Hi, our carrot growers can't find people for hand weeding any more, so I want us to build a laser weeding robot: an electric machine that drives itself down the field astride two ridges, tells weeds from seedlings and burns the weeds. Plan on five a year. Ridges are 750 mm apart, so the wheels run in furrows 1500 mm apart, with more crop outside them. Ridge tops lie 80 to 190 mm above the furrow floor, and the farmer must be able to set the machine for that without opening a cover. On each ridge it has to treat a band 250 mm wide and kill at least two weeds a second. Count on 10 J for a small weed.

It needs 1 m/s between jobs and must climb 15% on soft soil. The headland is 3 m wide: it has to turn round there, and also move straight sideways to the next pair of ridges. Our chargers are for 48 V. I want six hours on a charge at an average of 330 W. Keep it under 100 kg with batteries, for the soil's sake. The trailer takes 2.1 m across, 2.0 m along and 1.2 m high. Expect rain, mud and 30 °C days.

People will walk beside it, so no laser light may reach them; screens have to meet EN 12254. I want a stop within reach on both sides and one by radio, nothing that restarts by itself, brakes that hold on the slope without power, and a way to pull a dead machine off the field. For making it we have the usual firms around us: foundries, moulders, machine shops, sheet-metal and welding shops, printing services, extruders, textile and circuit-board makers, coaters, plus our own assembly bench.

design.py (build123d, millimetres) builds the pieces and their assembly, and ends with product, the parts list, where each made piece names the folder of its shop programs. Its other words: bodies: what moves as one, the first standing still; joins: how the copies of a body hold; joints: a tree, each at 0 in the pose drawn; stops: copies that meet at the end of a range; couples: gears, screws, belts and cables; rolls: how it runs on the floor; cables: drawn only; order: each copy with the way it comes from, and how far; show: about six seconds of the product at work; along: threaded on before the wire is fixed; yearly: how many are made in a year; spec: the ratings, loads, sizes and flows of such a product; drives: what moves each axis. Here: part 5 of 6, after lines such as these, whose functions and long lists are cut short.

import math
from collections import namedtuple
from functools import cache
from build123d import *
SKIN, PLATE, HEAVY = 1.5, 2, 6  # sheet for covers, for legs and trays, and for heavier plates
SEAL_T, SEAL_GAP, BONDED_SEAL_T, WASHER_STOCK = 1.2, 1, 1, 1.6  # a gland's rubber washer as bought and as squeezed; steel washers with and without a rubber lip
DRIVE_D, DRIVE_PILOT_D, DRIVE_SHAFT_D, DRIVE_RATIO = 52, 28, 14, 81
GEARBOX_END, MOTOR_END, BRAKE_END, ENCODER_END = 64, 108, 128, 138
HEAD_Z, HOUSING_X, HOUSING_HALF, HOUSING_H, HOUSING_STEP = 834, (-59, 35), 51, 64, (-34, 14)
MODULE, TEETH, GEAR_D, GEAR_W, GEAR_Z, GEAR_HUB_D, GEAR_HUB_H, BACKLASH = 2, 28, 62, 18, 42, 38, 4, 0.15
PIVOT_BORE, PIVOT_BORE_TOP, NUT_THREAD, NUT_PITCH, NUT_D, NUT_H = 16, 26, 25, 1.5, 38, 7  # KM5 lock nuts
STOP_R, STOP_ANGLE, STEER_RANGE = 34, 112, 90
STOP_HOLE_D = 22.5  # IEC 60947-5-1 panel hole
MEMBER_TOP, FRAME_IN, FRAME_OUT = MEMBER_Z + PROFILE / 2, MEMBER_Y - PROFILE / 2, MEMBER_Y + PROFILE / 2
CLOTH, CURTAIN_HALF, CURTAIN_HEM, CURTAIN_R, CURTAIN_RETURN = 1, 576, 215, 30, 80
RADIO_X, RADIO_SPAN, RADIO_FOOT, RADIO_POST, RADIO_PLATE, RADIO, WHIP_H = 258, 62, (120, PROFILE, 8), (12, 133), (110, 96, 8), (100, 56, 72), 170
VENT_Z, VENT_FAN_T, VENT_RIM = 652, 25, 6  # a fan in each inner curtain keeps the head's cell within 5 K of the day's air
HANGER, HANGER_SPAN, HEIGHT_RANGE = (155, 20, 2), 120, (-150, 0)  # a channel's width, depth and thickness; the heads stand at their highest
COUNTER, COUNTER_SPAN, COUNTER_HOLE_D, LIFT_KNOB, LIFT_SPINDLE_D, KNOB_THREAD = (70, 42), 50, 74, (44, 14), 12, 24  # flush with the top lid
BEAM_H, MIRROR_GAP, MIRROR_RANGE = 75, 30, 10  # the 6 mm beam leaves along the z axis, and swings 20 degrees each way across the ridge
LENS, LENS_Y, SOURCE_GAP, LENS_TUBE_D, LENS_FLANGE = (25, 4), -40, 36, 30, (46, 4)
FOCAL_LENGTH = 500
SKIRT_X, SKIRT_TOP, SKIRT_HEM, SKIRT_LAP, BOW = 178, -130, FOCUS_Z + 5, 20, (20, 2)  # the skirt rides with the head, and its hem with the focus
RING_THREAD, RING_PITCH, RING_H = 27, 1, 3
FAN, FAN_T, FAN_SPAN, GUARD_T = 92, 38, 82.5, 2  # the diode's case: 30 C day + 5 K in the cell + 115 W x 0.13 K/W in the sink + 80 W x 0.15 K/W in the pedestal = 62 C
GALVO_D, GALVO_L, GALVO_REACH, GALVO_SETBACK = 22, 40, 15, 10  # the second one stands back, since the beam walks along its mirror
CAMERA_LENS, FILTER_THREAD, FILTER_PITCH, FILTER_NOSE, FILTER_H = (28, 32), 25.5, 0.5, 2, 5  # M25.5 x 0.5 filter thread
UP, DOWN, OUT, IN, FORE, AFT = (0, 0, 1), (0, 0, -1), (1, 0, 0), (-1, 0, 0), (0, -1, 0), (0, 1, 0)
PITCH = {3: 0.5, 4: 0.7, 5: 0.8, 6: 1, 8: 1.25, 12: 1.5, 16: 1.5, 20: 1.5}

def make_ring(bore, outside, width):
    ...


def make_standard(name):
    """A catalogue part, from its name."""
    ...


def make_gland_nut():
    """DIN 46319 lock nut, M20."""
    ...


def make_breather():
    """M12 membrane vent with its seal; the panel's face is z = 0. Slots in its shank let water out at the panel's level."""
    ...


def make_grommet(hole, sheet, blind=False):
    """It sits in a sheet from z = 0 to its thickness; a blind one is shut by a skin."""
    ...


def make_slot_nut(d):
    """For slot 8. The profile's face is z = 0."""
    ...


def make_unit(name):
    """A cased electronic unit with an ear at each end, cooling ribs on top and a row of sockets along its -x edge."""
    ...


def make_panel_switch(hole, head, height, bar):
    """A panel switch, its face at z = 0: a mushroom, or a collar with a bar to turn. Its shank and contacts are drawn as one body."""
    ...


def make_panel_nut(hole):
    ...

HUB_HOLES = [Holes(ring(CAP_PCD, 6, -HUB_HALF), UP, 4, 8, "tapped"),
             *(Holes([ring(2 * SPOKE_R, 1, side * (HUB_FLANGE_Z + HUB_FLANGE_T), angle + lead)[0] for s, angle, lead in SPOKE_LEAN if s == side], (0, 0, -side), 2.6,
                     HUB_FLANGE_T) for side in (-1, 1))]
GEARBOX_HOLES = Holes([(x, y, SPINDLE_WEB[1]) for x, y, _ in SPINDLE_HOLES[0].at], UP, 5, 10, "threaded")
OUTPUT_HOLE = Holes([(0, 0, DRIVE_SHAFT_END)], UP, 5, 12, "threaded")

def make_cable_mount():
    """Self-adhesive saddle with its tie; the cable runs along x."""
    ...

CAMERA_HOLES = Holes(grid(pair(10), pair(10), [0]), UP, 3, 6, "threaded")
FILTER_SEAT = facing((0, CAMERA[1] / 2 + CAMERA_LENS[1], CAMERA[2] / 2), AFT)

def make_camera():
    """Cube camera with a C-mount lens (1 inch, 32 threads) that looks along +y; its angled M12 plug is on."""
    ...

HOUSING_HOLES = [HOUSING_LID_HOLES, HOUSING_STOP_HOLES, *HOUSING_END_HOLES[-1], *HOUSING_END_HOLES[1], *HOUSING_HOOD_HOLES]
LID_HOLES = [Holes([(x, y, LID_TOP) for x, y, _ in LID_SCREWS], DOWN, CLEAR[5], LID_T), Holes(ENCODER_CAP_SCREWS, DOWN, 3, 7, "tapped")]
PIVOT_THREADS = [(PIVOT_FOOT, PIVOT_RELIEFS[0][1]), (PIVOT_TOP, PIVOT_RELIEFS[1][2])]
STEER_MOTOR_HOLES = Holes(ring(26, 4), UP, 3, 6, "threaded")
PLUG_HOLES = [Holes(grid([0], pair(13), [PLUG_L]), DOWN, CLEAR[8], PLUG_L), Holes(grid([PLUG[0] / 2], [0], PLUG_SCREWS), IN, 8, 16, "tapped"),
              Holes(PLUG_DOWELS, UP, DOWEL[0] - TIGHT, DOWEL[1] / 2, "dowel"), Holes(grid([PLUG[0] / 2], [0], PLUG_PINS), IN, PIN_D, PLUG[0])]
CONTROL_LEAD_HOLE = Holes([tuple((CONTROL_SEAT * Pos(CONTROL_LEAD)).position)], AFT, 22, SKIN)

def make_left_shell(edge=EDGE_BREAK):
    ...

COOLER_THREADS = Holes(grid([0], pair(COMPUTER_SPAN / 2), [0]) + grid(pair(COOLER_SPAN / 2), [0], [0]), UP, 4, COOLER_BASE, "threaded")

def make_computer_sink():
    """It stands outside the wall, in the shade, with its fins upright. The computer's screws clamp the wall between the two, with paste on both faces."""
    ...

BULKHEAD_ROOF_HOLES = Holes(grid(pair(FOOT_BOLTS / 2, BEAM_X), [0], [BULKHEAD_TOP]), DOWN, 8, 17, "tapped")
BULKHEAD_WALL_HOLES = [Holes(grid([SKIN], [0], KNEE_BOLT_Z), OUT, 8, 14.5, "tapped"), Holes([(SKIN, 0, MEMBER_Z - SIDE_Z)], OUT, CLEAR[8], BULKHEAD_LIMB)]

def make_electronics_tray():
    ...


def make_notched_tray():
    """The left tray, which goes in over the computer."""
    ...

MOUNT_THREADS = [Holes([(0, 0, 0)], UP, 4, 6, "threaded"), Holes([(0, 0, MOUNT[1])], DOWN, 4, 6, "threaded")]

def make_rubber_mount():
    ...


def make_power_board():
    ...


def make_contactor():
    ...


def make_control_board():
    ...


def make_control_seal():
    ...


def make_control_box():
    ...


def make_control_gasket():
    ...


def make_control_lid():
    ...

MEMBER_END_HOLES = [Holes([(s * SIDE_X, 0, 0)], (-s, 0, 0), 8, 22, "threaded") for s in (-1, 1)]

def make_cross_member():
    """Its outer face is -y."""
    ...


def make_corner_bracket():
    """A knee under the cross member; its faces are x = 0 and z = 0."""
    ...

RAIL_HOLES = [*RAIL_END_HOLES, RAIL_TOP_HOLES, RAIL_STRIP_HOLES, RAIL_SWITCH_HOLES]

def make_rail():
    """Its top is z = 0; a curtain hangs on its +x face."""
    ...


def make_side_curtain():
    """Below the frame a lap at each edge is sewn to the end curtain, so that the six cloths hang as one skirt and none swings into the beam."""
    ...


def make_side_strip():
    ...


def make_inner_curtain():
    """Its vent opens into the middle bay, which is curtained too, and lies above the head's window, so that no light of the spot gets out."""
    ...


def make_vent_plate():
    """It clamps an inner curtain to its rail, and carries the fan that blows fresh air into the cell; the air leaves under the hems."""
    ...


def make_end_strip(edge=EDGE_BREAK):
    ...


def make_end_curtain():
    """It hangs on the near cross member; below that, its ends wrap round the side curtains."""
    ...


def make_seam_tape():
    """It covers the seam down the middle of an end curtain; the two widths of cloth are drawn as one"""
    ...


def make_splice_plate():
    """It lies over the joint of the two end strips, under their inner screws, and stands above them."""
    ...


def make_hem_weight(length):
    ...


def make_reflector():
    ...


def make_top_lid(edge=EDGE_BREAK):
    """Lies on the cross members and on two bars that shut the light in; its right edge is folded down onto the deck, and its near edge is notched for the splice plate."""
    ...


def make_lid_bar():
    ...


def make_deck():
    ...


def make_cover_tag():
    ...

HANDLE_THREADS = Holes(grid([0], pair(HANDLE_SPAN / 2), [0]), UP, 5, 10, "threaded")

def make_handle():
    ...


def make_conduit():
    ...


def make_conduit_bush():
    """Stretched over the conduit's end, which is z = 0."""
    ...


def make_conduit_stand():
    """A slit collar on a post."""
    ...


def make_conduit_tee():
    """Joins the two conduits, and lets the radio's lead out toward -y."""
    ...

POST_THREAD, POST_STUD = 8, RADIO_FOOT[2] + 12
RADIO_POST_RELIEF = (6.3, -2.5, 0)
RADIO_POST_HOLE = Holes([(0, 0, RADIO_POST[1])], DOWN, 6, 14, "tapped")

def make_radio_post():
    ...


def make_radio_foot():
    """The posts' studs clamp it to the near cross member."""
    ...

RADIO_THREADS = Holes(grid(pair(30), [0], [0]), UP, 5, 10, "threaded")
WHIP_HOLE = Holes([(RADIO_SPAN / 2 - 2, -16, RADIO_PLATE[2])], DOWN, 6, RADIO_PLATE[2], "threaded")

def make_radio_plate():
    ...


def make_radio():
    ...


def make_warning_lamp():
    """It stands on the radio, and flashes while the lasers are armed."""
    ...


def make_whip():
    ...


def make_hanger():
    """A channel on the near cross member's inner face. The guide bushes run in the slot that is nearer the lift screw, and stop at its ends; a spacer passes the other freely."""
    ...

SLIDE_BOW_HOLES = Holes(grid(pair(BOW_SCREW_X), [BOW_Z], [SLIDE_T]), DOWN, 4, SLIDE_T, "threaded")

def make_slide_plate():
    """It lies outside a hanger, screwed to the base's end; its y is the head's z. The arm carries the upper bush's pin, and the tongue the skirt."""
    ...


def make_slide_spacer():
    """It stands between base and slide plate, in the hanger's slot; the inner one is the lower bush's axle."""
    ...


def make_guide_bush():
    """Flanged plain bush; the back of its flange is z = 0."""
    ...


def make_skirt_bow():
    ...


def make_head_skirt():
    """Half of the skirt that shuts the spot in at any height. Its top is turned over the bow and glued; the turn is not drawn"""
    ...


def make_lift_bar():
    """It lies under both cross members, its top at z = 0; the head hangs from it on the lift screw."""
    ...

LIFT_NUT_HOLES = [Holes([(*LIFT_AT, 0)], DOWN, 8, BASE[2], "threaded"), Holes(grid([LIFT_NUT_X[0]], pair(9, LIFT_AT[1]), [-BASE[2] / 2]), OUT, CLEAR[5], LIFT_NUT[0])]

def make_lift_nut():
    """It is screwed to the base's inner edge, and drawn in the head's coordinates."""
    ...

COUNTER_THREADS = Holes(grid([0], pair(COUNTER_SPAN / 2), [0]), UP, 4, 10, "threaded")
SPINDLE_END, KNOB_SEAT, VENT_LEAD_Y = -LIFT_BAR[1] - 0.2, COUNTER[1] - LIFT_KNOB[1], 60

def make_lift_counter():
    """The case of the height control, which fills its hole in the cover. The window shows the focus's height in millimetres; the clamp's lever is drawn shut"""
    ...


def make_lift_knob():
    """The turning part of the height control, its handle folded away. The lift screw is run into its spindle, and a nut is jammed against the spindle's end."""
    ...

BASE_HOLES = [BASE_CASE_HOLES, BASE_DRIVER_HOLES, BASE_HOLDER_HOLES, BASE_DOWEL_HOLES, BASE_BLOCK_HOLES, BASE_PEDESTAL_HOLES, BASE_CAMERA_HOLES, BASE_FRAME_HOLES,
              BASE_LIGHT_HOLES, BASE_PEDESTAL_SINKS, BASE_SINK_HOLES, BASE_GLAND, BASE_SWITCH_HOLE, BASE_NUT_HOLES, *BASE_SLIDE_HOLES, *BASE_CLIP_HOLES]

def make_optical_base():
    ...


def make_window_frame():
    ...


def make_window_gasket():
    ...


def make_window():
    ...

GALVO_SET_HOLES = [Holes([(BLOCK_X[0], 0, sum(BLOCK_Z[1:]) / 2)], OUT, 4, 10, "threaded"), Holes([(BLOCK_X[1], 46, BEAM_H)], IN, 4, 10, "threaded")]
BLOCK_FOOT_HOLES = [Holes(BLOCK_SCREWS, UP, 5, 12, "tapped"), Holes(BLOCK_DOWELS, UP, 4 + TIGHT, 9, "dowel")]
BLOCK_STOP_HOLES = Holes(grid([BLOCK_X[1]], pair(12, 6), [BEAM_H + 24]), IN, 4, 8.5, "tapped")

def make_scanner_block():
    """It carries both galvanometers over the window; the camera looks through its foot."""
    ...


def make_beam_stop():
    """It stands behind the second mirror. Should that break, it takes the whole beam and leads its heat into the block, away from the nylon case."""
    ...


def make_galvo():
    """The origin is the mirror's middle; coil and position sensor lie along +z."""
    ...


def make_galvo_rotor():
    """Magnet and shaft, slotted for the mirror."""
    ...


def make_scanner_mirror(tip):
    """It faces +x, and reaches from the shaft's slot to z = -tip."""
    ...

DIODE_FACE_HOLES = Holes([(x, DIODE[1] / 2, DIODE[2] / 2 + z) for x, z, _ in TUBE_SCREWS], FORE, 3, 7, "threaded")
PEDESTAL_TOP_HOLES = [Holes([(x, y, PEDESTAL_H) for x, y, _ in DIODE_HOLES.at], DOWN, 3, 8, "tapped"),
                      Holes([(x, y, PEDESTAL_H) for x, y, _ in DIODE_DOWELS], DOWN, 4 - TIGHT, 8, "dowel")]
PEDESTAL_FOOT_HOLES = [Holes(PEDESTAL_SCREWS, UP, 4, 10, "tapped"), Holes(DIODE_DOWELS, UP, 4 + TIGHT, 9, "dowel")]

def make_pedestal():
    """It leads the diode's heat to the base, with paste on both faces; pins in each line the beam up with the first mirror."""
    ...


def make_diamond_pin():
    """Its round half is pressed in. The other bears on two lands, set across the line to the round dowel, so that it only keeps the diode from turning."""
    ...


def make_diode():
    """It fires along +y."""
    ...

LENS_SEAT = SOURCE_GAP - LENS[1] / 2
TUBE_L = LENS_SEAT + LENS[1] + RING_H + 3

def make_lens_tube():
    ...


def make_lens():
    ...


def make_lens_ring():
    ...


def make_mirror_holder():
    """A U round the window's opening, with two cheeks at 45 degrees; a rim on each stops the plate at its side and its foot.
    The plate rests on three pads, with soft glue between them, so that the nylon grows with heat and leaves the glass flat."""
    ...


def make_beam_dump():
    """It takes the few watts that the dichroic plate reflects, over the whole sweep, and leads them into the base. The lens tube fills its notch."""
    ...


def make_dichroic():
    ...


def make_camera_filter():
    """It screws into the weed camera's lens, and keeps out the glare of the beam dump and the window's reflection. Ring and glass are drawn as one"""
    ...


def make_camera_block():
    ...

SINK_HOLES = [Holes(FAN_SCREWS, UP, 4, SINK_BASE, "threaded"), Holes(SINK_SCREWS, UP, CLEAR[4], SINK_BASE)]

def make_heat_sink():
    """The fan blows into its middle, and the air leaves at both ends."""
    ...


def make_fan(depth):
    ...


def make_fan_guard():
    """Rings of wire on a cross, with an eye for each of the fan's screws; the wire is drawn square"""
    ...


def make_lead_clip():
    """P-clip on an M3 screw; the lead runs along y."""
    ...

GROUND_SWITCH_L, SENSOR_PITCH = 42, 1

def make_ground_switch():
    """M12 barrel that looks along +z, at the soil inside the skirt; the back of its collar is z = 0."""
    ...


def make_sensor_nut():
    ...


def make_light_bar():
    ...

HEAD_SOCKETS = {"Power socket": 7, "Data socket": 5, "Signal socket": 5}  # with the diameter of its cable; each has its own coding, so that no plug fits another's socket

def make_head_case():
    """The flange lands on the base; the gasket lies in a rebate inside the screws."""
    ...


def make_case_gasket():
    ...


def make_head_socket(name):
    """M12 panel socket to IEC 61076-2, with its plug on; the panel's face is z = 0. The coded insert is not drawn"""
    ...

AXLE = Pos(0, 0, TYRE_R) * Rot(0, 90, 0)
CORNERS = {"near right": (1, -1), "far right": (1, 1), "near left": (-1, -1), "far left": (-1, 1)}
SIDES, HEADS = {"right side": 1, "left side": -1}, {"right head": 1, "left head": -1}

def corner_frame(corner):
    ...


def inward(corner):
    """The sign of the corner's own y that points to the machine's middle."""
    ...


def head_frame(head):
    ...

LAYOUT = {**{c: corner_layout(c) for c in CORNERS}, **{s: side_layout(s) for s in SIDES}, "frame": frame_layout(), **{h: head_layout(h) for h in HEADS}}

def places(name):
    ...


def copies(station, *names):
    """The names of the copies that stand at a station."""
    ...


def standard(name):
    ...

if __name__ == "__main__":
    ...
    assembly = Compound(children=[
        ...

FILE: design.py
        *[place * standard("Strap nut") for place in places("Strap nut")],  # Strap nut
        *[place * standard("Strap screw") for place in places("Strap screw")],  # Strap screw
        *[place * make_rubber_mount() for place in places("Rubber mount")],  # Rubber mount
        *[place * standard("Mount screw") for place in places("Mount screw")],  # Mount screw
        *[place * make_electronics_tray() for place in places("Electronics tray")],  # Electronics tray
        *[place * standard("Tray screw") for place in places("Tray screw")],  # Tray screw
        *[place * standard("Tray nut") for place in places("Tray nut")],  # Tray nut
        *[place * standard("Unit screw") for place in places("Unit screw")],  # Unit screw
        *[place * standard("Standoff") for place in places("Standoff")],  # Standoff
        *[place * make_power_board() for place in places("Power board")],  # Power board
        *[place * standard("Power board screw") for place in places("Power board screw")],  # Power board screw
        *[place * make_contactor() for place in places("Contactor")],  # Contactor
        *[place * make_unit("Terminal block") for place in places("Terminal block")],  # Terminal block
        *[place * make_unit("Converter") for place in places("Converter")],  # Converter
        *[place * make_unit("Steering driver") for place in places("Steering driver")],  # Steering driver
        *[place * make_unit("Safety relay") for place in places("Safety relay")],  # Safety relay
        *[place * make_unit("Laser relay") for place in places("Laser relay")],  # Laser relay
        *[place * make_unit("Network switch") for place in places("Network switch")],  # Network switch
        *[place * make_control_box() for place in places("Control box")],  # Control box
        *[place * make_control_seal() for place in places("Control seal")],  # Control seal
        *[place * standard("Control box screw") for place in places("Control box screw")],  # Control box screw
        *[place * standard("Control box nut") for place in places("Control box nut")],  # Control box nut
        *[place * make_grommet(CONTROL_LEAD_HOLE.d, SKIN) for place in places("Control grommet")],  # Control grommet
        *[place * standard("Board insert") for place in places("Board insert")],  # Board insert
        *[place * standard("Lid insert") for place in places("Lid insert")],  # Lid insert
        *[place * make_control_board() for place in places("Control board")],  # Control board
        *[place * standard("Control board screw") for place in places("Control board screw")],  # Control board screw
        *[place * make_panel_switch(STOP_HOLE_D, 20, 28, 3) for place in places("Key switch")],  # Key switch
        *[place * make_panel_nut(STOP_HOLE_D) for place in places("Key switch nut")],  # Key switch nut
        *[place * make_panel_switch(STOP_HOLE_D, 20, 28, 3) for place in places("Laser key")],  # Laser key
        *[place * make_panel_nut(STOP_HOLE_D) for place in places("Laser key nut")],  # Laser key nut
        *[place * make_panel_switch(STOP_HOLE_D, 22, 18, 0) for place in places("Reset button")],  # Reset button
        *[place * make_panel_nut(STOP_HOLE_D) for place in places("Reset button nut")],  # Reset button nut
        *[place * make_breather() for place in places("Sound vent")],  # Sound vent
        *[place * standard("Sound vent nut") for place in places("Sound vent nut")],  # Sound vent nut
        *[place * make_control_gasket() for place in places("Control gasket")],  # Control gasket
        *[place * make_control_lid() for place in places("Control lid")],  # Control lid
        *[place * standard("Control lid screw") for place in places("Control lid screw")],  # Control lid screw
        *[place * make_left_shell() for place in places("Left shell")],  # Left shell
        *[place * make_notched_tray() for place in places("Notched tray")],  # Notched tray
        *[place * make_computer_sink() for place in places("Computer sink")],  # Computer sink
        *[place * standard("Computer sink screw") for place in places("Computer sink screw")],  # Computer sink screw
        *[place * make_unit("Computer") for place in places("Computer")],  # Computer
        *[place * standard("Computer screw") for place in places("Computer screw")],  # Computer screw
        *[place * make_unit("Satellite receiver") for place in places("Satellite receiver")],  # Satellite receiver
        *[place * make_cross_member() for place in places("Cross member")],  # Cross member
        *[place * make_rail() for place in places("Rail")],  # Rail
        *[place * standard("Rail screw") for place in places("Rail screw")],  # Rail screw
        *[place * make_corner_bracket() for place in places("Corner bracket")],  # Corner bracket
        *[place * standard("Bracket screw") for place in places("Bracket screw")],  # Bracket screw
        *[place * standard("Bracket toe screw") for place in places("Bracket toe screw")],  # Bracket toe screw
        *[place * make_slot_nut(8) for place in places("Bracket slot nut")],  # Bracket slot nut
        *[place * make_end_curtain() for place in places("End curtain")],  # End curtain
        *[place * make_hem_weight(2 * CURTAIN_HALF - 90) for place in places("Hem weight")],  # Hem weight
        *[place * make_hem_weight(2 * FRAME_IN - 20) for place in places("Side hem weight")],  # Side hem weight
        *[place * make_seam_tape() for place in places("Seam tape")],  # Seam tape
        *[place * make_splice_plate() for place in places("Splice plate")],  # Splice plate
        *[place * make_end_strip() for place in places("End strip")],  # End strip
        *[place * standard("End strip screw") for place in places("End strip screw")],  # End strip screw
        *[place * make_slot_nut(5) for place in places("Strip slot nut")],  # Strip slot nut
        *[place * make_reflector() for place in places("Reflector")],  # Reflector
        *[place * make_side_curtain() for place in places("Side curtain")],  # Side curtain
        *[place * make_side_strip() for place in places("Side strip")],  # Side strip
        *[place * standard("Side strip screw") for place in places("Side strip screw")],  # Side strip screw
        *[place * make_inner_curtain() for place in places("Inner curtain")],  # Inner curtain
        *[place * make_vent_plate() for place in places("Vent plate")],  # Vent plate
        *[place * make_fan(VENT_FAN_T) for place in places("Vent fan")],  # Vent fan
        *[place * make_fan_guard() for place in places("Vent guard")],  # Vent guard
        *[place * standard("Vent screw") for place in places("Vent screw")],  # Vent screw
        *[place * standard("Vent nut") for place in places("Vent nut")],  # Vent nut
        *[place * make_cable_mount() for place in places("Vent cable mount")],  # Vent cable mount
        *[place * make_unit("Cover switch") for place in places("Cover switch")],  # Cover switch
        *[place * standard("Cover switch screw") for place in places("Cover switch screw")],  # Cover switch screw
        *[place * make_hanger() for place in places("Hanger")],  # Hanger
        *[place * standard("Hanger screw") for place in places("Hanger screw")],  # Hanger screw
        *[place * make_slot_nut(6) for place in places("Hanger slot nut")],  # Hanger slot nut
        *[place * make_lift_bar() for place in places("Lift bar")],  # Lift bar
        *[place * standard("Lift bar screw") for place in places("Lift bar screw")],  # Lift bar screw
        *[place * make_slot_nut(6) for place in places("Lift bar slot nut")],  # Lift bar slot nut
        *[place * standard("Lift washer") for place in places("Lift washer")],  # Lift washer
        *[place * make_lift_counter() for place in places("Lift counter")],  # Lift counter
        *[place * standard("Counter screw") for place in places("Counter screw")],  # Counter screw
        *[place * make_lift_knob() for place in places("Lift knob")],  # Lift knob
        *[place * standard("Lift screw") for place in places("Lift screw")],  # Lift screw
        *[place * standard("Lift lock nut") for place in places("Lift lock nut")],  # Lift lock nut
        *[place * make_top_lid() for place in places("Top lid")],  # Top lid
        *[place * standard("Top lid screw") for place in places("Top lid screw")],  # Top lid screw
        *[place * make_grommet(COUNTER_HOLE_D, SKIN) for place in places("Lid grommet")],  # Lid grommet
        *[place * make_lid_bar() for place in places("Lid bar")],  # Lid bar
        *[place * make_cover_tag() for place in places("Cover tag")],  # Cover tag
        *[place * make_deck() for place in places("Deck")],  # Deck
        *[place * standard("Deck screw") for place in places("Deck screw")],  # Deck screw
        *[place * make_grommet(COUNTER_HOLE_D, PLATE) for place in places("Deck grommet")],  # Deck grommet
        *[place * standard("Cover gland") for place in places("Cover gland")],  # Cover gland
        *[place * standard("Cover gland nut") for place in places("Cover gland nut")],  # Cover gland nut
        *[place * make_standard("GLAND M20") for place in places("Cover twin gland")],  # Cover twin gland
        *[place * make_gland_nut() for place in places("Cover twin gland nut")],  # Cover twin gland nut
        *[place * standard("Switch gland") for place in places("Switch gland")],  # Switch gland
        *[place * standard("Switch gland nut") for place in places("Switch gland nut")],  # Switch gland nut
        *[place * make_handle() for place in places("Handle")],  # Handle
        *[place * standard("Handle screw") for place in places("Handle screw")],  # Handle screw
        *[place * make_unit("Modem") for place in places("Modem")],  # Modem
        *[place * standard("Modem nut") for place in places("Modem nut")],  # Modem nut
        *[place * standard("Modem screw") for place in places("Modem screw")],  # Modem screw
        *[place * make_conduit_tee() for place in places("Conduit tee")],  # Conduit tee
        *[place * make_conduit_stand() for place in places("Conduit stand")],  # Conduit stand
        *[place * make_conduit() for place in places("Conduit")],  # Conduit
        *[place * make_conduit_bush() for place in places("Conduit bush")],  # Conduit bush
        *[place * standard("Conduit foot screw") for place in places("Conduit foot screw")],  # Conduit foot screw
        *[place * make_slot_nut(5) for place in places("Conduit slot nut")],  # Conduit slot nut
        *[place * standard("Stand screw") for place in places("Stand screw")],  # Stand screw
        *[place * standard("Stand nut") for place in places("Stand nut")],  # Stand nut
        *[place * make_radio_foot() for place in places("Radio foot")],  # Radio foot
        *[place * standard("Radio washer") for place in places("Radio washer")],  # Radio washer
        *[place * make_radio_post() for place in places("Radio post")],  # Radio post
        *[place * make_slot_nut(POST_THREAD) for place in places("Radio slot nut")],  # Radio slot nut
        *[place * make_radio_plate() for place in places("Radio plate")],  # Radio plate
        *[place * standard("Radio plate screw") for place in places("Radio plate screw")],  # Radio plate screw
        *[place * make_radio() for place in places("Radio")],  # Radio
        *[place * make_warning_lamp() for place in places("Warning lamp")],  # Warning lamp
        *[place * standard("Radio screw") for place in places("Radio screw")],  # Radio screw
        *[place * make_whip() for place in places("Whip antenna")],  # Whip antenna
        *[place * make_optical_base() for place in places("Optical base")],  # Optical base
        *[place * make_scanner_block() for place in places("Scanner block")],  # Scanner block
        *[place * make_mirror_holder() for place in places("Mirror holder")],  # Mirror holder
        *[place * make_head_case() for place in places("Head case")],  # Head case
        *[place * standard("Block screw") for place in places("Block screw")],  # Block screw
        *[place * standard("Block dowel") for place in places("Block dowel")],  # Block dowel
        *[place * make_galvo() for place in places("Galvo")],  # Galvo
        *[place * make_galvo_rotor() for place in places("Galvo rotor")],  # Galvo rotor
        *[place * make_scanner_mirror(10) for place in places("First mirror")],  # First mirror
        *[place * make_scanner_mirror(16 + GALVO_SETBACK) for place in places("Second mirror")],  # Second mirror
        *[place * standard("Galvo set screw") for place in places("Galvo set screw")],  # Galvo set screw
        *[place * make_beam_stop() for place in places("Beam stop")],  # Beam stop
        *[place * standard("Beam stop screw") for place in places("Beam stop screw")],  # Beam stop screw
        *[place * make_window_gasket() for place in places("Window gasket")],  # Window gasket
        *[place * make_window() for place in places("Window")],  # Window
        *[place * make_window_frame() for place in places("Window frame")],  # Window frame
        *[place * standard("Window screw") for place in places("Window screw")],  # Window screw
        *[place * standard("Mirror holder screw") for place in places("Mirror holder screw")],  # Mirror holder screw
        *[place * make_dichroic() for place in places("Dichroic mirror")],  # Dichroic mirror
        *[place * make_beam_dump() for place in places("Beam dump")],  # Beam dump
        *[place * standard("Beam dump screw") for place in places("Beam dump screw")],  # Beam dump screw
        *[place * make_pedestal() for place in places("Pedestal")],  # Pedestal
        *[place * standard("Pedestal screw") for place in places("Pedestal screw")],  # Pedestal screw
        *[place * standard("Diode dowel") for place in places("Diode dowel")],  # Diode dowel
        *[place * make_diamond_pin() for place in places("Diamond pin")],  # Diamond pin
        *[place * make_diode() for place in places("Laser diode")],  # Laser diode
        *[place * standard("Diode screw") for place in places("Diode screw")],  # Diode screw
        *[place * make_lens_tube() for place in places("Lens tube")],  # Lens tube
        *[place * standard("Lens tube screw") for place in places("Lens tube screw")],  # Lens tube screw
        *[place * make_lens() for place in places("Lens")],  # Lens
        *[place * make_lens_ring() for place in places("Lens ring")],  # Lens ring
        *[place * make_heat_sink() for place in places("Heat sink")],  # Heat sink
        *[place * standard("Heat sink screw") for place in places("Heat sink screw")],  # Heat sink screw
        *[place * make_fan(FAN_T) for place in places("Fan")],  # Fan
        *[place * make_fan_guard() for place in places("Fan guard")],  # Fan guard
        *[place * standard("Fan screw") for place in places("Fan screw")],  # Fan screw
        *[place * make_lead_clip() for place in places("Lead clip")],  # Lead clip
        *[place * standard("Lead clip screw") for place in places("Lead clip screw")],  # Lead clip screw
        *[place * make_camera_block() for place in places("Camera block")],  # Camera block
        *[place * make_camera() for place in places("Weed camera")],  # Weed camera
        *[place * make_camera_filter() for place in places("Camera filter")],  # Camera filter
        *[place * standard("Weed camera screw") for place in places("Weed camera screw")],  # Weed camera screw
        *[place * make_unit("Scanner driver") for place in places("Scanner driver")],  # Scanner driver
        *[place * make_unit("Laser driver") for place in places("Laser driver")],  # Laser driver
        *[place * standard("Head driver screw") for place in places("Head driver screw")],  # Head driver screw
        *[place * make_light_bar() for place in places("Light bar")],  # Light bar
        *[place * standard("Light bar screw") for place in places("Light bar screw")],  # Light bar screw
        *[place * make_ring(16, 20, SEAL_T) for place in places("Base gland seal")],  # Base gland seal
        *[place * standard("Base gland") for place in places("Base gland")],  # Base gland
        *[place * make_ring(12, 16, SEAL_T) for place in places("Ground switch seal")],  # Ground switch seal
        *[place * make_ground_switch() for place in places("Ground switch")],  # Ground switch
        *[place * make_sensor_nut() for place in places("Ground switch nut")],  # Ground switch nut
        *[place * make_case_gasket() for place in places("Case gasket")],  # Case gasket
        *[place * standard("Case screw") for place in places("Case screw")],  # Case screw
        *[place * make_head_socket("Power socket") for place in places("Power socket")],  # Power socket
        *[place * make_head_socket("Data socket") for place in places("Data socket")],  # Data socket
        *[place * make_head_socket("Signal socket") for place in places("Signal socket")],  # Signal socket
        *[place * standard("Head socket nut") for place in places("Head socket nut")],  # Head socket nut
        *[place * make_lift_nut() for place in places("Lift nut")],  # Lift nut
        *[place * standard("Lift nut screw") for place in places("Lift nut screw")],  # Lift nut screw
        *[place * make_slide_plate() for place in places("Slide plate")],  # Slide plate
        *[place * make_slide_spacer() for place in places("Slide spacer")],  # Slide spacer
        *[place * standard("Slide screw") for place in places("Slide screw")],  # Slide screw
        *[place * standard("Guide pin") for place in places("Guide pin")],  # Guide pin
        *[place * make_guide_bush() for place in places("Guide bush")],  # Guide bush
        *[place * make_skirt_bow() for place in places("Skirt bow")],  # Skirt bow
        *[place * standard("Bow screw") for place in places("Bow screw")],  # Bow screw
        *[place * make_head_skirt() for place in places("Head skirt")],  # Head skirt
        *[place * make_hem_weight(2 * SKIRT_X - 16) for place in places("Skirt weight")],  # Skirt weight
    ])


# ======== The product


def threads(*rows):
    return [{"male": False, "d": row.d, "pitch": PITCH[row.d], "from": list(p), "to": list(Vector(p) + Vector(row.way) * row.depth)}
            for row in rows if row.kind in ("tapped", "threaded") for p in row.at]


def thread(male, d, pitch, z0, z1):
    return {"male": male, "d": d, "pitch": pitch, "from": [0, 0, z0], "to": [0, 0, z1]}


def made(material, finish, **more):
    return {"material": material, "finish": finish, **more}


def bought(name, material, finish, grams, **more):
    return {"bought": name, "material": material, "finish": finish, "grams": grams, **more}


SHEET, BAR, TUBE, STAINLESS, NYLON = "aluminium 5052-H32", "aluminium 6061-T6", "aluminium 6063-T6", "stainless steel 304", "PA12"
BLUE_GREY, LIGHT_GREY, DARK_GREY, BLACK = "#7f95ab paint", "#ccd6e0 paint", "#39434e paint", "#1d1f22 paint"
CLOTH_GREY, BLACK_PLASTIC, ANODISED, STEEL = "#66788c plastic", "black plastic", "black anodised", "stainless steel"
WHEEL_DRIVE = "brushless motor 48 V 150 W with planetary gearbox 81:1, 0.4 Nm spring brake with latching hand release, and encoder"
STEERING_DRIVE = "brushless motor 48 V 50 W with planetary gearbox 28:1 and Hall sensors"
GALVO = "galvanometer motor 24 V with position sensor"
PANEL_THREAD = STOP_HOLE_D - 0.3
PANEL_MALE, PANEL_FEMALE = [thread(True, PANEL_THREAD, 1, 0, -12)], [thread(False, PANEL_THREAD, 1, 0, 6)]
HEIGHT_CONTROL = "flush counting knob for a lead screw of 1.25 mm a turn, with fold-away handle, thrust bearing and clamp brake, IP65"
FILTER_FEMALE = {**thread(False, FILTER_THREAD, FILTER_PITCH, 0, 0), "from": list(FILTER_SEAT.position), "to": list((FILTER_SEAT * Pos(0, 0, -FILTER_NOSE - 1)).position)}

MADE = {
    "Hub": made(BAR, ANODISED, threads=threads(*HUB_HOLES)),
    "Hub cap": made("aluminium 7075-T6", "aluminium"),
    "Spindle": made(BAR, ANODISED),
    "Axle washer": made(STAINLESS, STEEL),
    **dict.fromkeys(["Leg cheek", "Leg back", "Leg belly", "Axle plate", "Stop pad"], made(SHEET, BLUE_GREY)),
    "Leg boss": made(BAR, BLUE_GREY),
    "Boss washer": made(SHEET, "aluminium"),
    "Camera shelf": made(SHEET, LIGHT_GREY),
    "Driver box": made(NYLON, "#66778a plastic"),
    **dict.fromkeys(["Driver gasket", "Side gasket", "Control gasket", "Control seal", "Case gasket", "Window gasket", "Battery pad", "Axle seal"], made("foam", "black rubber")),
    "Steering housing": made(BAR, "aluminium", threads=threads(*HOUSING_HOLES)),
    "Housing lid": made(BAR, "aluminium", threads=threads(*LID_HOLES)),
    "Pivot": made("alloy steel 42CrMo4", "zinc steel", threads=[thread(True, NUT_THREAD, NUT_PITCH, *span) for span in PIVOT_THREADS]),
    **dict.fromkeys(["Hub spacer", "Lower spacer", "Upper spacer", "Worm cap", "Motor flange"], made(BAR, "aluminium")),
    "Magnet holder": made(BAR, "aluminium"),
    "Worm": made("case-hardening steel 16MnCr5", "steel"),
    "Beam plug": made(BAR, "aluminium", threads=threads(*PLUG_HOLES)),
    "Encoder cap": made(NYLON, BLACK_PLASTIC),
    **dict.fromkeys(["Encoder board", "Power board", "Control board"], made("FR4", "green plastic")),
    **dict.fromkeys(["Hood", "Stop hood", "Beam cover", "Top lid"], made(SHEET, LIGHT_GREY)),
    **dict.fromkeys(["Right shell", "Left shell", "Housing floor", "Housing top", "Side lid", "Battery tray", "Beam foot", "Cover bracket", "Antenna bracket"],
                    made(SHEET, BLUE_GREY)),
    **dict.fromkeys(["Beam", "Beam post"], made(BAR, BLUE_GREY)),
    **dict.fromkeys(["Battery strap", "Electronics tray", "Notched tray", "Side strip", "Vent plate", "Radio foot", "Hanger", "Skirt bow"], made(SHEET, "aluminium")),
    "Slide plate": made(SHEET, "aluminium", threads=threads(SLIDE_BOW_HOLES)),
    "Slide spacer": made("stainless steel 303", STEEL),
    "Computer sink": made(TUBE, ANODISED, threads=threads(COOLER_THREADS)),
    "Bulkhead": made(BAR, "aluminium", threads=threads(BULKHEAD_ROOF_HOLES, *BULKHEAD_WALL_HOLES)),
    "Corner bracket": made(BAR, ANODISED),
    **dict.fromkeys(["End strip", "Splice plate"], made(SHEET, BLUE_GREY)),
    "Control box": made(NYLON, "#7f95ab plastic"),
    "Control lid": made(NYLON, "#7f95ab plastic"),
    "Cross member": made(TUBE, "aluminium", threads=threads(*MEMBER_END_HOLES)),
    "Rail": made(BAR, "aluminium", threads=threads(*RAIL_HOLES)),
    **dict.fromkeys(["End curtain", "Side curtain", "Inner curtain", "Seam tape", "Head skirt"], made("fabric", CLOTH_GREY)),
    "Deck": made(SHEET, DARK_GREY),
    **dict.fromkeys(["Lid bar", "Lift bar"], made(BAR, "aluminium")),
    "Lift nut": made("brass C360", "brass", threads=threads(*LIFT_NUT_HOLES)),
    "Conduit": made(TUBE, "aluminium"),
    **dict.fromkeys(["Conduit stand", "Conduit tee"], made(NYLON, "#93a5b8 plastic")),
    "Radio post": made(BAR, ANODISED, threads=[thread(True, POST_THREAD, PITCH[POST_THREAD], -POST_STUD, RADIO_POST_RELIEF[1]), *threads(RADIO_POST_HOLE)]),
    "Radio plate": made(SHEET, ANODISED, threads=threads(WHIP_HOLE)),
    "Optical base": made(BAR, ANODISED, threads=threads(*BASE_HOLES)),
    "Scanner block": made(BAR, ANODISED, threads=threads(*GALVO_SET_HOLES, *BLOCK_FOOT_HOLES, BLOCK_STOP_HOLES)),
    "Pedestal": made(TUBE, "aluminium", threads=threads(*PEDESTAL_TOP_HOLES, *PEDESTAL_FOOT_HOLES)),
    "Lens tube": made(BAR, ANODISED, threads=[thread(False, RING_THREAD, RING_PITCH, TUBE_L, LENS_SEAT + LENS[1])]),
    "Heat sink": made(TUBE, ANODISED, threads=threads(*SINK_HOLES)),
    **dict.fromkeys(["Window frame", "Beam dump", "Beam stop"], made(SHEET, ANODISED)),
    "Camera block": made(BAR, ANODISED),
    "Mirror holder": made(NYLON, BLACK_PLASTIC),
    "Head case": made(NYLON, BLACK_PLASTIC),
}

BOUGHT = {
    "Tyre": bought("fat-bike tyre 20 x 4.0, tubeless", "rubber", "#45484d rubber", 1400),
    "Rim": bought("rim 406 x 80, 32 holes, with tubeless tape and valve", "aluminium", BLACK, 780),
    "Spoke": bought("spoke 2 mm with nipple", "stainless steel", "blackened steel", 5, flexible=True),
    **{f"{name} bearing {part}": bought(title, "steel", "steel", grams)
       for name, title, weights in (("Wheel", "ball bearing 6813-2RS 65x85x10", (45, 83)), ("Worm", "angular contact ball bearing 7201 B 12x32x10", (10, 26)),
                                    ("Lower", "taper roller bearing 32006 X 30x55x17", (115, 55)), ("Upper", "taper roller bearing 32005 X 25x47x15", (75, 38)))
       for part, grams in zip(("inner", "outer"), weights)},
    "Worm wheel": bought("throated worm wheel CuSn12, module 2, 28 teeth, 40 centres, bore 25 with keyway", "phosphor bronze", "bronze", 345),
    "Wheel seal": bought("shaft seal DIN 3760 70x85x8 NBR", "rubber NBR", "black rubber", 20),
    "Pivot seal": bought("shaft seal DIN 3760 38x55x7 NBR", "rubber NBR", "black rubber", 12),
    "Circlip": bought("circlip DIN 471 65x2.5", "spring steel", "blackened steel", 18, flexible=True),
    "Gearbox case": bought(WHEEL_DRIVE, "steel", "steel", 420, threads=threads(GEARBOX_HOLES)),
    "Gearbox output": bought(WHEEL_DRIVE, "steel", "steel", 380, threads=threads(OUTPUT_HOLE)),
    "Sun gear": bought(WHEEL_DRIVE, "steel", "steel", 8),
    "Wheel stator": bought(WHEEL_DRIVE, "steel", BLACK, 380),
    "Wheel rotor": bought(WHEEL_DRIVE, "steel", "steel", 160),
    "Brake": bought(WHEEL_DRIVE, "steel", "zinc steel", 150),
    "Brake disc": bought(WHEEL_DRIVE, "steel", "steel", 20),
    "Wheel encoder": bought(WHEEL_DRIVE, "PA6", BLACK_PLASTIC, 25),
    "Drive key": bought("parallel key DIN 6885 A 5x5x25", "steel", "steel", 5),
    "Leg key": bought("parallel key DIN 6885 A 8x7x32", "steel", "steel", 13),

    "Worm wheel key": bought("parallel key DIN 6885 A 8x7x20", "steel", "steel", 8),
    **dict.fromkeys(["Upper lock nut", "Lower lock nut"],
                    bought("shaft nut KM5 M25x1.5", "steel", "zinc steel", 30, threads=[thread(False, NUT_THREAD, NUT_PITCH, 0, NUT_H)])),  # set with thread locker
    "Steering motor": bought(STEERING_DRIVE, "steel", BLACK, 400, threads=threads(STEER_MOTOR_HOLES)),
    "Steering motor shaft": bought(STEERING_DRIVE, "steel", "steel", 15),
    "Wheel driver": bought("brushless motor driver 48 V 10 A with CAN, safe torque off and brake output", "aluminium", "aluminium", 60),
    "Driver box seal": bought("bonded seal 4.5 x 7 x 1, steel with an NBR lip", "steel", "zinc steel", 0.2),
    "Side lid seal": bought("bonded seal 5.7 x 10 x 1, steel with an NBR lip", "steel", "zinc steel", 0.4),
    "Side lid spacer": bought("spacer 5.3 x 10 x 2", "aluminium", "aluminium", 0.3),
    "Member screw seal": bought("bonded seal 8.7 x 14 x 1, steel with an NBR lip", "steel", "zinc steel", 0.7),
    **dict.fromkeys(["Driver gland seal", "Ground switch seal"], bought("gland sealing washer 12 x 16 x 1.2 NBR", "rubber NBR", "black rubber", 0.1)),
    **dict.fromkeys(["Housing gland seal", "Base gland seal"], bought("gland sealing washer 16 x 20 x 1.2 NBR", "rubber NBR", "black rubber", 0.2)),
    "Twin gland seal": bought("gland sealing washer 20 x 24 x 1.2 NBR", "rubber NBR", "black rubber", 0.2),
    **dict.fromkeys(["Twin gland", "Cover twin gland"],
                    bought("cable gland M20 with a two-hole insert for 4 to 6 mm, IP68", "PA6", BLACK_PLASTIC, 11, threads=[thread(True, 20, PITCH[20], 0, -8)])),
    **dict.fromkeys(["Twin gland nut", "Cover twin gland nut"], bought("gland lock nut M20x1.5", "PA6", BLACK_PLASTIC, 1, threads=[thread(False, 20, PITCH[20], 0, 4)])),
    **dict.fromkeys(["Drain", "Sound vent"], bought("breather drain M12 with its seal, IP66", "PA6", BLACK_PLASTIC, 2, threads=[thread(True, 12, PITCH[12], 0, -10)])),
    "Plug dowel": bought("hardened dowel pin ISO 8734 6x20", "steel", "steel", 4),
    "Beam pin": bought("spring pin ISO 8752 6x40", "stainless steel", STEEL, 5.5),
    "Tow eye": bought("eye bolt DIN 580 M8", "steel", "zinc steel", 55, threads=[thread(True, 8, PITCH[8], 0, -13)]),
    "Leg grommet": bought("split rubber grommet 16 mm", "rubber", "black rubber", 2),
    "Hatch plug": bought("blind rubber grommet 64 mm", "rubber EPDM", "#45484d rubber", 9),
    "Encoder magnet": bought("sensor magnet 6x3, neodymium N35H, magnetised diametrically", "neodymium", "nickel", 0.6),
    "Encoder bush": bought("split rubber cable bush, 4 mm cable, 9 mm hole", "rubber", "black rubber", 1),
    "Worm plug": bought("rubber blanking plug, 9 mm hole", "rubber", "black rubber", 1),
    "Control grommet": bought("rubber grommet 22 mm", "rubber", "black rubber", 3),
    **dict.fromkeys(["Deck grommet", "Lid grommet"], bought("rubber grommet 74 mm, for sheet of 1.5 to 2", "rubber EPDM", "#ccd6e0 rubber", 4)),
    **dict.fromkeys(["Cable mount", "Beam cable mount", "Housing cable mount", "Vent cable mount"], bought("self-adhesive cable tie mount with tie", "PA6", "white plastic", 3)),
    "Conduit bush": bought("push-on end bush for 20 mm conduit", "TPE", "grey plastic", 2),
    "Cable clip": bought("cable P-clip 7 mm", "steel", "zinc steel", 10),
    "Lead clip": bought("cable P-clip 3 mm", "aluminium", "aluminium", 0.5),
    "Stop button": bought("emergency stop switch 22 mm, two contacts 24 V 3 A, IP65", "PA6", "#c8202c plastic", 45, threads=PANEL_MALE),
    "Isolator": bought("two-pole battery isolator switch 48 V 32 A, IP65", "PA6", "#c8202c plastic", 70, threads=PANEL_MALE),
    "Key switch": bought("key switch 22 mm, two contacts 24 V 3 A, IP65", "PA6", BLACK_PLASTIC, 45, threads=PANEL_MALE),
    "Laser key": bought("key switch 22 mm, off, on and sprung start, three contacts 24 V 3 A, key free only when off, IP65", "PA6", BLACK_PLASTIC, 55, threads=PANEL_MALE),
    "Reset button": bought("push button switch 22 mm, one contact 24 V 3 A, IP65", "PA6", "#2456b0 plastic", 30, threads=PANEL_MALE),
    "Charge socket": bought("charge socket 22 mm, 60 V 10 A, with its seal and screw cap, IP67", "PA6", BLACK_PLASTIC, 20, threads=PANEL_MALE),
    **dict.fromkeys(["Stop button nut", "Isolator nut", "Key switch nut", "Laser key nut", "Reset button nut", "Charge socket nut"],
                    bought("ring nut M22x1", "PA6", BLACK_PLASTIC, 3, threads=PANEL_FEMALE)),
    **dict.fromkeys(["Row camera", "Weed camera"], bought("colour camera 48 V 3 W, powered over Ethernet, with C-mount lens and angled plug, IP67", "aluminium", BLACK, 120,
                                                          threads=[*threads(CAMERA_HOLES), FILTER_FEMALE])),
    "Camera filter": bought("screw-in filter M25.5x0.5 that blocks 430 to 470 nm, OD 6", "glass", "clear", 6, threads=[thread(True, FILTER_THREAD, FILTER_PITCH, 0, -FILTER_NOSE)]),
    "Antenna": bought("dual-band satellite antenna 5 V", "PC", BLACK_PLASTIC, 120),
    "Battery": bought("lithium battery pack 48 V 21 Ah with BMS, fuse, thermistor, charge port and carrying loop", "ABS", "#24406e plastic", 5800),
    "Rubber mount": bought("rubber mount 15 x 15, M4 both ends", "rubber", "black rubber", 7, threads=threads(*MOUNT_THREADS)),
    "Contactor": bought("contactor 48 V 50 A with mirror contact, coil 24 V 2 W", "PA6", BLACK_PLASTIC, 150),
    "Terminal block": bought("pluggable terminal block, 11 plugs, with links for stop loop, laser interlock, CAN and 24 V", "PA6", "grey plastic", 80),
    "Converter": bought("DC converter 48 V to 24 V 100 W", "aluminium", "aluminium", 260),
    "Steering driver": bought("two-axis brushless motor driver 48 V 5 A with CAN, safe torque off and a 56 V brake chopper", "aluminium", BLACK, 160),
    "Brake resistor": bought("brake resistor 15 ohm in an aluminium case, for 56 V, 100 W on a heat sink", "aluminium", "#c9a24a paint", 115),
    "Computer": bought("fanless graphics computer 24 V 35 W, cooled through its base, with CAN and four Ethernet ports, two of them sourcing power", "aluminium", BLACK, 650),
    "Safety relay": bought("two-channel safety relay 24 V 3 W with monitored manual reset, feedback input, instant and delayed contacts", "PA6", "#e0b818 plastic", 260),
    "Laser relay": bought("two-channel safety relay 24 V 2 W with monitored manual start and three instant contacts", "PA6", "#e0b818 plastic", 190),
    "Network switch": bought("network switch 24 V 15 W with two ports that source power over Ethernet", "aluminium", DARK_GREY, 140),
    "Satellite receiver": bought("two-antenna satellite receiver with tilt sensor 24 V 2 W", "aluminium", DARK_GREY, 120),
    **{name: bought(f"slot nut 8 M{d}", "steel", "zinc steel", 10, threads=[thread(False, d, PITCH[d], -1.5, -10)])
       for name, d in (("Bracket slot nut", 8), ("Strip slot nut", 5), ("Hanger slot nut", 6), ("Lift bar slot nut", 6), ("Conduit slot nut", 5), ("Radio slot nut", POST_THREAD))},
    "Hem weight": bought("curtain weight tape 14 mm", "fabric", CLOTH_GREY, 100),
    "Side hem weight": bought("curtain weight tape 14 mm, short", "fabric", CLOTH_GREY, 28),
    "Skirt weight": bought("curtain weight tape 14 mm, 340 long", "fabric", CLOTH_GREY, 32),
    "Reflector": bought("self-adhesive reflector 75 x 24", "acrylic", "#a81e30 plastic", 12),
    "Cover switch": bought("coded safety switch 24 V, reads its tag at 15 mm", "PA6", "#e0b818 plastic", 25),
    "Cover tag": bought("self-adhesive coded tag, for use on metal", "PA6", "#e0b818 plastic", 2),
    "Handle": bought("bow handle 200 mm, M5", "aluminium", "aluminium", 50, threads=threads(HANDLE_THREADS)),
    "Modem": bought("mobile data modem 48 V 4 W, powered over Ethernet, IP65", "PC", "#3d5266 plastic", 150),
    "Radio": bought("radio stop receiver 24 V 2 W, IP66", "PC", "#e8a028 plastic", 160, threads=threads(RADIO_THREADS)),
    "Warning lamp": bought("amber LED warning lamp 24 V 2 W, self-adhesive, IP67", "PC", "#e8a028 plastic", 60),
    "Whip antenna": bought("whip antenna 868 MHz, M6 stud", "rubber", "black rubber", 20, threads=[thread(True, 6, 1, 0, -RADIO_PLATE[2])]),
    "Lift counter": bought(HEIGHT_CONTROL, "PA6", "#ccd6e0 plastic", 110, threads=threads(COUNTER_THREADS)),
    "Lift knob": bought(HEIGHT_CONTROL, "aluminium", LIGHT_GREY, 60, threads=[thread(False, 8, PITCH[8], SPINDLE_END, SPINDLE_END + KNOB_THREAD + 2)]),
    "Guide bush": bought("flanged plain bush 8 x 10 x 3, of dry-running polymer", "acetal (POM)", "grey plastic", 0.3),
    "Galvo": bought(GALVO, "steel", "steel", 75),
    "Galvo rotor": bought(GALVO, "steel", "steel", 6),
    "First mirror": bought("scanner mirror 14 x 21 for a 6 mm beam", "glass", "chrome", 1),
    "Second mirror": bought("scanner mirror 14 x 37 for a 6 mm beam", "glass", "chrome", 2),
    "Window": bought("coated window 90 x 110 x 3", "glass", "clear", 72),
    "Dichroic mirror": bought("dichroic plate 76 x 86 x 2, passes 450 nm", "glass", "clear", 31),
    **{name: bought(f"M12 panel socket with its seal and plug, {kind}, IP67", "brass", "nickel", 30, threads=[thread(True, 12, PITCH[12], 0, -9)])
       for name, kind in zip(HEAD_SOCKETS, ("L-coded, 4 poles, 63 V 16 A", "X-coded, 8 poles, for Ethernet with power, 57 V", "A-coded, 8 poles, 30 V 2 A"))},
    "Ground switch": bought("optical distance switch M12x1, 24 V, two monitored outputs, shut while the soil is within 25 mm of its taught distance, IP67", "brass", "nickel", 25,
                            threads=[thread(True, 12, SENSOR_PITCH, -2, -GROUND_SWITCH_L)]),
    "Ground switch nut": bought("lock nut M12x1", "brass", "nickel", 4, threads=[thread(False, 12, SENSOR_PITCH, 0, 4)]),
    "Lens": bought(f"lens 25 mm, f {FOCAL_LENGTH}", "glass", "clear", 5),
    "Lens ring": bought("lens retaining ring M27x1", "aluminium", ANODISED, 1.5, threads=[thread(True, RING_THREAD, RING_PITCH, 0, RING_H)]),
    "Diamond pin": bought("hardened diamond locating pin 4x16, press shank 4 x 8, head 3.97 x 8", "steel", "steel", 1.4),  # the shank is ground to m6, as a dowel's is
    "Laser diode": bought("laser diode module 450 nm, 40 W of light in a 6 mm beam, for a case up to 65 C, with thermistor and dowel holes", "aluminium", "#2b4fa0 paint", 330,
                          threads=threads(DIODE_FACE_HOLES)),
    "Fan": bought("fan 92 x 38, 24 V 20 W, 140 m3/h at 100 Pa, with speed input and signal, IP55", "PBT-GF30", BLACK_PLASTIC, 210),
    "Vent fan": bought("fan 92 x 25, 24 V 6 W, 100 m3/h, IP55", "PBT-GF30", BLACK_PLASTIC, 110),
    **dict.fromkeys(["Fan guard", "Vent guard"], bought("wire finger guard for a 92 mm fan", "stainless steel", STEEL, 20)),
    "Scanner driver": bought("two-axis scanner driver 48 V with CAN and its own +-24 V supply", "aluminium", BLACK, 150),
    "Laser driver": bought("laser diode driver 48 V 4 A with CAN, two two-channel interlock inputs, fan and light outputs", "aluminium", "aluminium", 90),
    "Light bar": bought("LED bar 24 V 6 W, IP67", "aluminium", "white plastic", 50),
}


def point(frame, *xyz):
    return [round(v, 3) for v in (frame * Pos(*xyz)).position]


def heading(frame, way=UP):
    return [round(v, 4) for v in (frame * Pos(way)).position - frame.position]


# ---- Bodies, joints and drives

WHEEL_PARTS = ["Tyre", "Rim", "Spoke", "Hub", "Hub cap", "Hub cap screw", "Wheel bearing outer", "Wheel seal", "Gearbox output", "Drive key", "Axle seal", "Axle washer",
               "Axle screw"]
ROTOR_PARTS = ["Wheel rotor", "Sun gear", "Brake disc"]
GALVO_PARTS, MIRRORS = ["Galvo", "Galvo rotor"], ["First mirror", "Second mirror"]
WORM_PARTS = ["Worm", "Worm bearing inner", "Steering motor shaft"]
LEG_PARTS = ["Spindle", "Wheel bearing inner", "Hub spacer", "Circlip", "Gearbox case", "Wheel stator", "Brake", "Wheel encoder", "Gearbox screw", "Spindle screw",
             "Spindle nut", "Leg back", "Leg belly", "Axle plate", "Stop pad", "Leg cheek", "Leg nut", "Leg stop nut", "Leg stop screw", "Leg grommet", "Hatch plug", "Cable mount",
             "Driver gasket", "Driver box", "Driver box seal", "Driver box screw", "Driver gland seal", "Driver box gland", "Driver box gland nut", "Wheel driver",
             "Wheel driver screw", "Leg boss", "Pivot", "Lower spacer", "Upper spacer", "Worm wheel", "Lower bearing inner", "Upper bearing inner", "Leg key",
             "Worm wheel key", "Upper lock nut", "Lower lock nut", "Magnet holder", "Encoder magnet", "Boss washer", "Camera shelf", "Row camera", "Row camera screw"]
WHEEL_TORQUE = 150 / (3000 * math.tau / 60) * DRIVE_RATIO * 0.72  # Nm: 150 W at 3000 rpm, through three planetary stages
STEERING_TORQUE = 50 / (4400 * math.tau / 60) * 28 * 0.8 * TEETH * 0.42  # Nm: 50 W at 4400 rpm, through gearbox and worm
bodies, joints, couples, drives, stops = {"frame": copies("frame", "Cross member")}, [], [], [], []
for c in CORNERS:
    frame, worm = corner_frame(c), LAYOUT[c]["Worm"][0]
    bodies |= {f"{c} leg": copies(c, *LEG_PARTS), f"{c} wheel": copies(c, *WHEEL_PARTS), f"{c} rotor": copies(c, *ROTOR_PARTS), f"{c} worm": copies(c, *WORM_PARTS)}
    joints += [{"name": f"{c} steering", "type": "hinge", "on": "frame", "moves": f"{c} leg", "at": point(frame, 0, 0, HEAD_Z + GEAR_Z), "axis": UP,
                "range": [-STEER_RANGE, STEER_RANGE]},
               {"name": f"{c} worm", "type": "hinge", "on": "frame", "moves": f"{c} worm", "at": point(worm, 0, 0, 0), "axis": heading(frame, AFT)},
               *({"name": f"{c} {part}", "type": "hinge", "on": f"{c} leg", "moves": f"{c} {part}", "at": point(frame * AXLE, 0, 0, z), "axis": OUT}
                 for part, z in (("wheel", 0), ("rotor", GEARBOX_END)))]
    couples += [{"follows": f"{c} worm", "drive": f"{c} steering", "ratio": TEETH, "between": copies(c, "Worm", "Worm wheel")},  # packed with grease
                {"follows": f"{c} rotor", "drive": f"{c} wheel", "ratio": DRIVE_RATIO, "between": copies(c, "Sun gear", "Gearbox output"), "unit": True}]
    drives += [{"joint": f"{c} steering", "by": copies(c, "Steering motor", "Steering motor shaft"), "rated": round(STEERING_TORQUE, 1), "peak": 40, "speed": 30},  # the worm locks itself
               {"joint": f"{c} wheel", "by": copies(c, "Wheel stator", "Wheel rotor"), "rated": round(WHEEL_TORQUE, 1), "peak": 45, "speed": 192, "brake": True}]
for k, h in enumerate(HEADS):
    hanger = copies("frame", "Hanger")[2 * k + (HEADS[h] < 0)]
    bodies[h] = copies(h, *[name for name in LAYOUT[h] if name not in ["Galvo rotor", *MIRRORS]])
    bodies[f"{h} lift"] = [copies("frame", name)[k] for name in ("Lift screw", "Lift knob", "Lift washer", "Lift lock nut")]
    joints += [{"name": f"{h} height", "type": "slide", "on": "frame", "moves": h, "at": point(head_frame(h), 0, 0, 0), "axis": UP, "range": HEIGHT_RANGE},
               {"name": f"{h} lift", "type": "hinge", "on": "frame", "moves": f"{h} lift", "at": point(LAYOUT["frame"]["Lift knob"][k], 0, 0, KNOB_SEAT), "axis": DOWN,
                "range": [360 * end / PITCH[8] for end in HEIGHT_RANGE], "holds_by": [copies("frame", name)[k] for name in ("Lift counter", "Lift knob")]}]
    couples.append({"follows": f"{h} height", "drive": f"{h} lift", "ratio": PITCH[8] / 360, "between": [copies(h, "Lift nut")[0], bodies[f"{h} lift"][0]]})  # it locks itself
    stops += [{"joint": f"{h} height", "at": end, "between": [bush, hanger]} for end, bush in zip(HEIGHT_RANGE, copies(h, "Guide bush"))]
    for mirror, place, case, rotor, glass in zip(map(str.lower, MIRRORS), LAYOUT[h]["Galvo"], *(copies(h, name) for name in GALVO_PARTS), copies(h, *MIRRORS)):
        bodies[f"{h} {mirror}"] = [rotor, glass]
        joints.append({"name": f"{h} {mirror}", "type": "hinge", "on": h, "moves": f"{h} {mirror}", "at": point(place, 0, 0, GALVO_REACH), "axis": heading(place),
                       "range": [-MIRROR_RANGE, MIRROR_RANGE]})
        drives.append({"joint": f"{h} {mirror}", "by": [case, rotor], "rated": 0.006, "peak": 0.018, "speed": 250})


# ---- Joins


def join(station, kind, *pairs):
    """Joins the copies of each pair's two pieces in their order; the fewer are shared out evenly among the more."""
    joins = []
    for a, b in pairs:
        firsts, seconds = copies(station, a), copies(station, b)
        count = max(len(firsts), len(seconds)) if firsts and seconds else 0
        joins += [[firsts[k * len(firsts) // count], seconds[k * len(seconds) // count], kind] for k in range(count)]
    return joins


joins = []
for c in CORNERS:
    joins += join(c, "weld", ("Leg back", "Leg cheek"), ("Leg belly", "Leg cheek"), ("Axle plate", "Leg cheek"), ("Leg boss", "Leg back"), ("Leg boss", "Leg belly"),
                  ("Stop pad", "Leg back"), ("Stop pad", "Leg boss"))  # TIG
    joins += join(c, "press", ("Leg nut", "Leg back"), ("Leg stop nut", "Stop pad"), ("Spindle nut", "Axle plate"))  # clinch nuts, here and below: the sheet flows into a groove in their shank
    joins += join(c, "press", ("Wheel bearing outer", "Hub"), ("Wheel seal", "Hub"), ("Lower bearing outer", "Steering housing"), ("Pivot seal", "Steering housing"),
                  ("Upper bearing outer", "Housing lid"), ("Worm bearing outer", "Steering housing"), ("Worm bearing inner", "Worm"), ("Plug dowel", "Beam plug"),
                  ("Beam pin", "Beam plug"), ("Encoder bush", "Encoder cap"), ("Worm plug", "Worm cap"))
    joins += [[mount, copies("right side" if CORNERS[c][0] > 0 else "left side", "Beam")[0], "glue"] for mount in copies(c, "Beam cable mount")]
    joins += join(c, "glue", ("Housing cable mount", "Steering housing"))
    joins += join(c, "glue", ("Magnet holder", "Pivot"), ("Encoder magnet", "Magnet holder")) + [[copies(c, "Cable mount")[0], copies(c, "Leg cheek")[inward(c) < 0], "glue"]]
for s in SIDES:
    shell, tray = ("Right shell", "Electronics tray") if SIDES[s] > 0 else ("Left shell", "Notched tray")
    joins += join(s, "weld", ("Housing floor", shell), ("Housing top", shell), ("Battery tray", "Housing floor"), ("Beam post", "Beam"), ("Beam post", "Beam foot"),
                  ("Cover bracket", "Beam"), ("Antenna bracket", "Beam"))  # TIG
    joins += join(s, "press", ("Shell nut", shell), ("Control box nut", shell), ("Cover nut", "Cover bracket"), ("Antenna nut", "Antenna bracket"),
                  ("Strap nut", "Battery tray"), ("Resistor stud", shell), ("Tray nut", tray), ("Standoff", tray))
    joins += join(s, "press", ("Board insert", "Control box"), ("Lid insert", "Control box"))  # knurled, and melted in with a hot tip
    joins += [[nut, end, "press"] for nut, end in zip(copies(s, "End nut"), copies(s, "Housing floor", "Housing top"))]
    joins += join(s, "glue", ("Battery pad", "Battery strap"), ("Side gasket", "Side lid"), ("Side lid spacer", "Side lid"))
joins += [[tag, cover, "glue"] for tag, cover in zip(copies("frame", "Cover tag"), copies("frame", "Deck", "Top lid"))]
joins += join("frame", "press", ("Modem nut", "Deck"), ("Conduit bush", "Conduit")) + join("frame", "glue", ("Reflector", "End strip"), ("Warning lamp", "Radio"),
                                                                                                  ("Vent cable mount", "Lift bar"))
left, right, *inner = copies("frame", "Side curtain", "Inner curtain")
joins += join("frame", "sew", ("Hem weight", "End curtain"), ("Seam tape", "End curtain"))
joins += [[weight, side, "sew"] for weight, side in zip(copies("frame", "Side hem weight"), (left, *inner, right))]
joins += [[side, end, "sew"] for side in (left, *inner, right) for end in copies("frame", "End curtain")] + join("frame", "clamp", ("Conduit stand", "Conduit"))
for h in HEADS:
    joins += join(h, "press", ("Block dowel", "Optical base"), ("Diode dowel", "Pedestal"), ("Diamond pin", "Pedestal"), ("Guide pin", "Slide plate"))
    joins += join(h, "glue", ("Head skirt", "Skirt bow")) + join(h, "sew", ("Skirt weight", "Head skirt")) + [[*copies(h, "Head skirt"), "sew"]]
    joins += join(h, "glue", ("Dichroic mirror", "Mirror holder"))  # elastic polyurethane for optics, 35 Shore A, free of silicone, on primer; it fills the gap between the pads
    joins += [[mirror, rotor, "glue"] for mirror, rotor in zip(copies(h, *MIRRORS), copies(h, "Galvo rotor"))]


# ---- Order of assembly


def put(station, *names, way=1, travel=40, only=slice(None), **more):
    """Steps that bring pieces in, one piece after the other. way is a direction, or 1 or -1 for each copy's own z; copies that come the same way share a step."""
    steps = []
    for name in names:
        ways = {}
        for copy, place in list(zip(copies(station, name), LAYOUT[station].get(name, [])))[only]:
            ways.setdefault(tuple(heading(place, (0, 0, way)) if way in (1, -1) else way), []).append(copy)
        steps += [{"put": some, "from": direction, "travel": travel, **more} for direction, some in ways.items()]
    return steps


def unit(station, names, way, travel, only=slice(None)):
    """The parts of one bought unit go in together."""
    return [{"put": [copy for name in names for copy in copies(station, name)[only]], "from": way, "travel": travel}]


def group(name, steps, way, travel):
    return [{"group": name, "steps": steps}, {"put": [f"@{name}"], "from": way, "travel": travel}]


FIRST, SECOND = slice(0, 1), slice(1, 2)
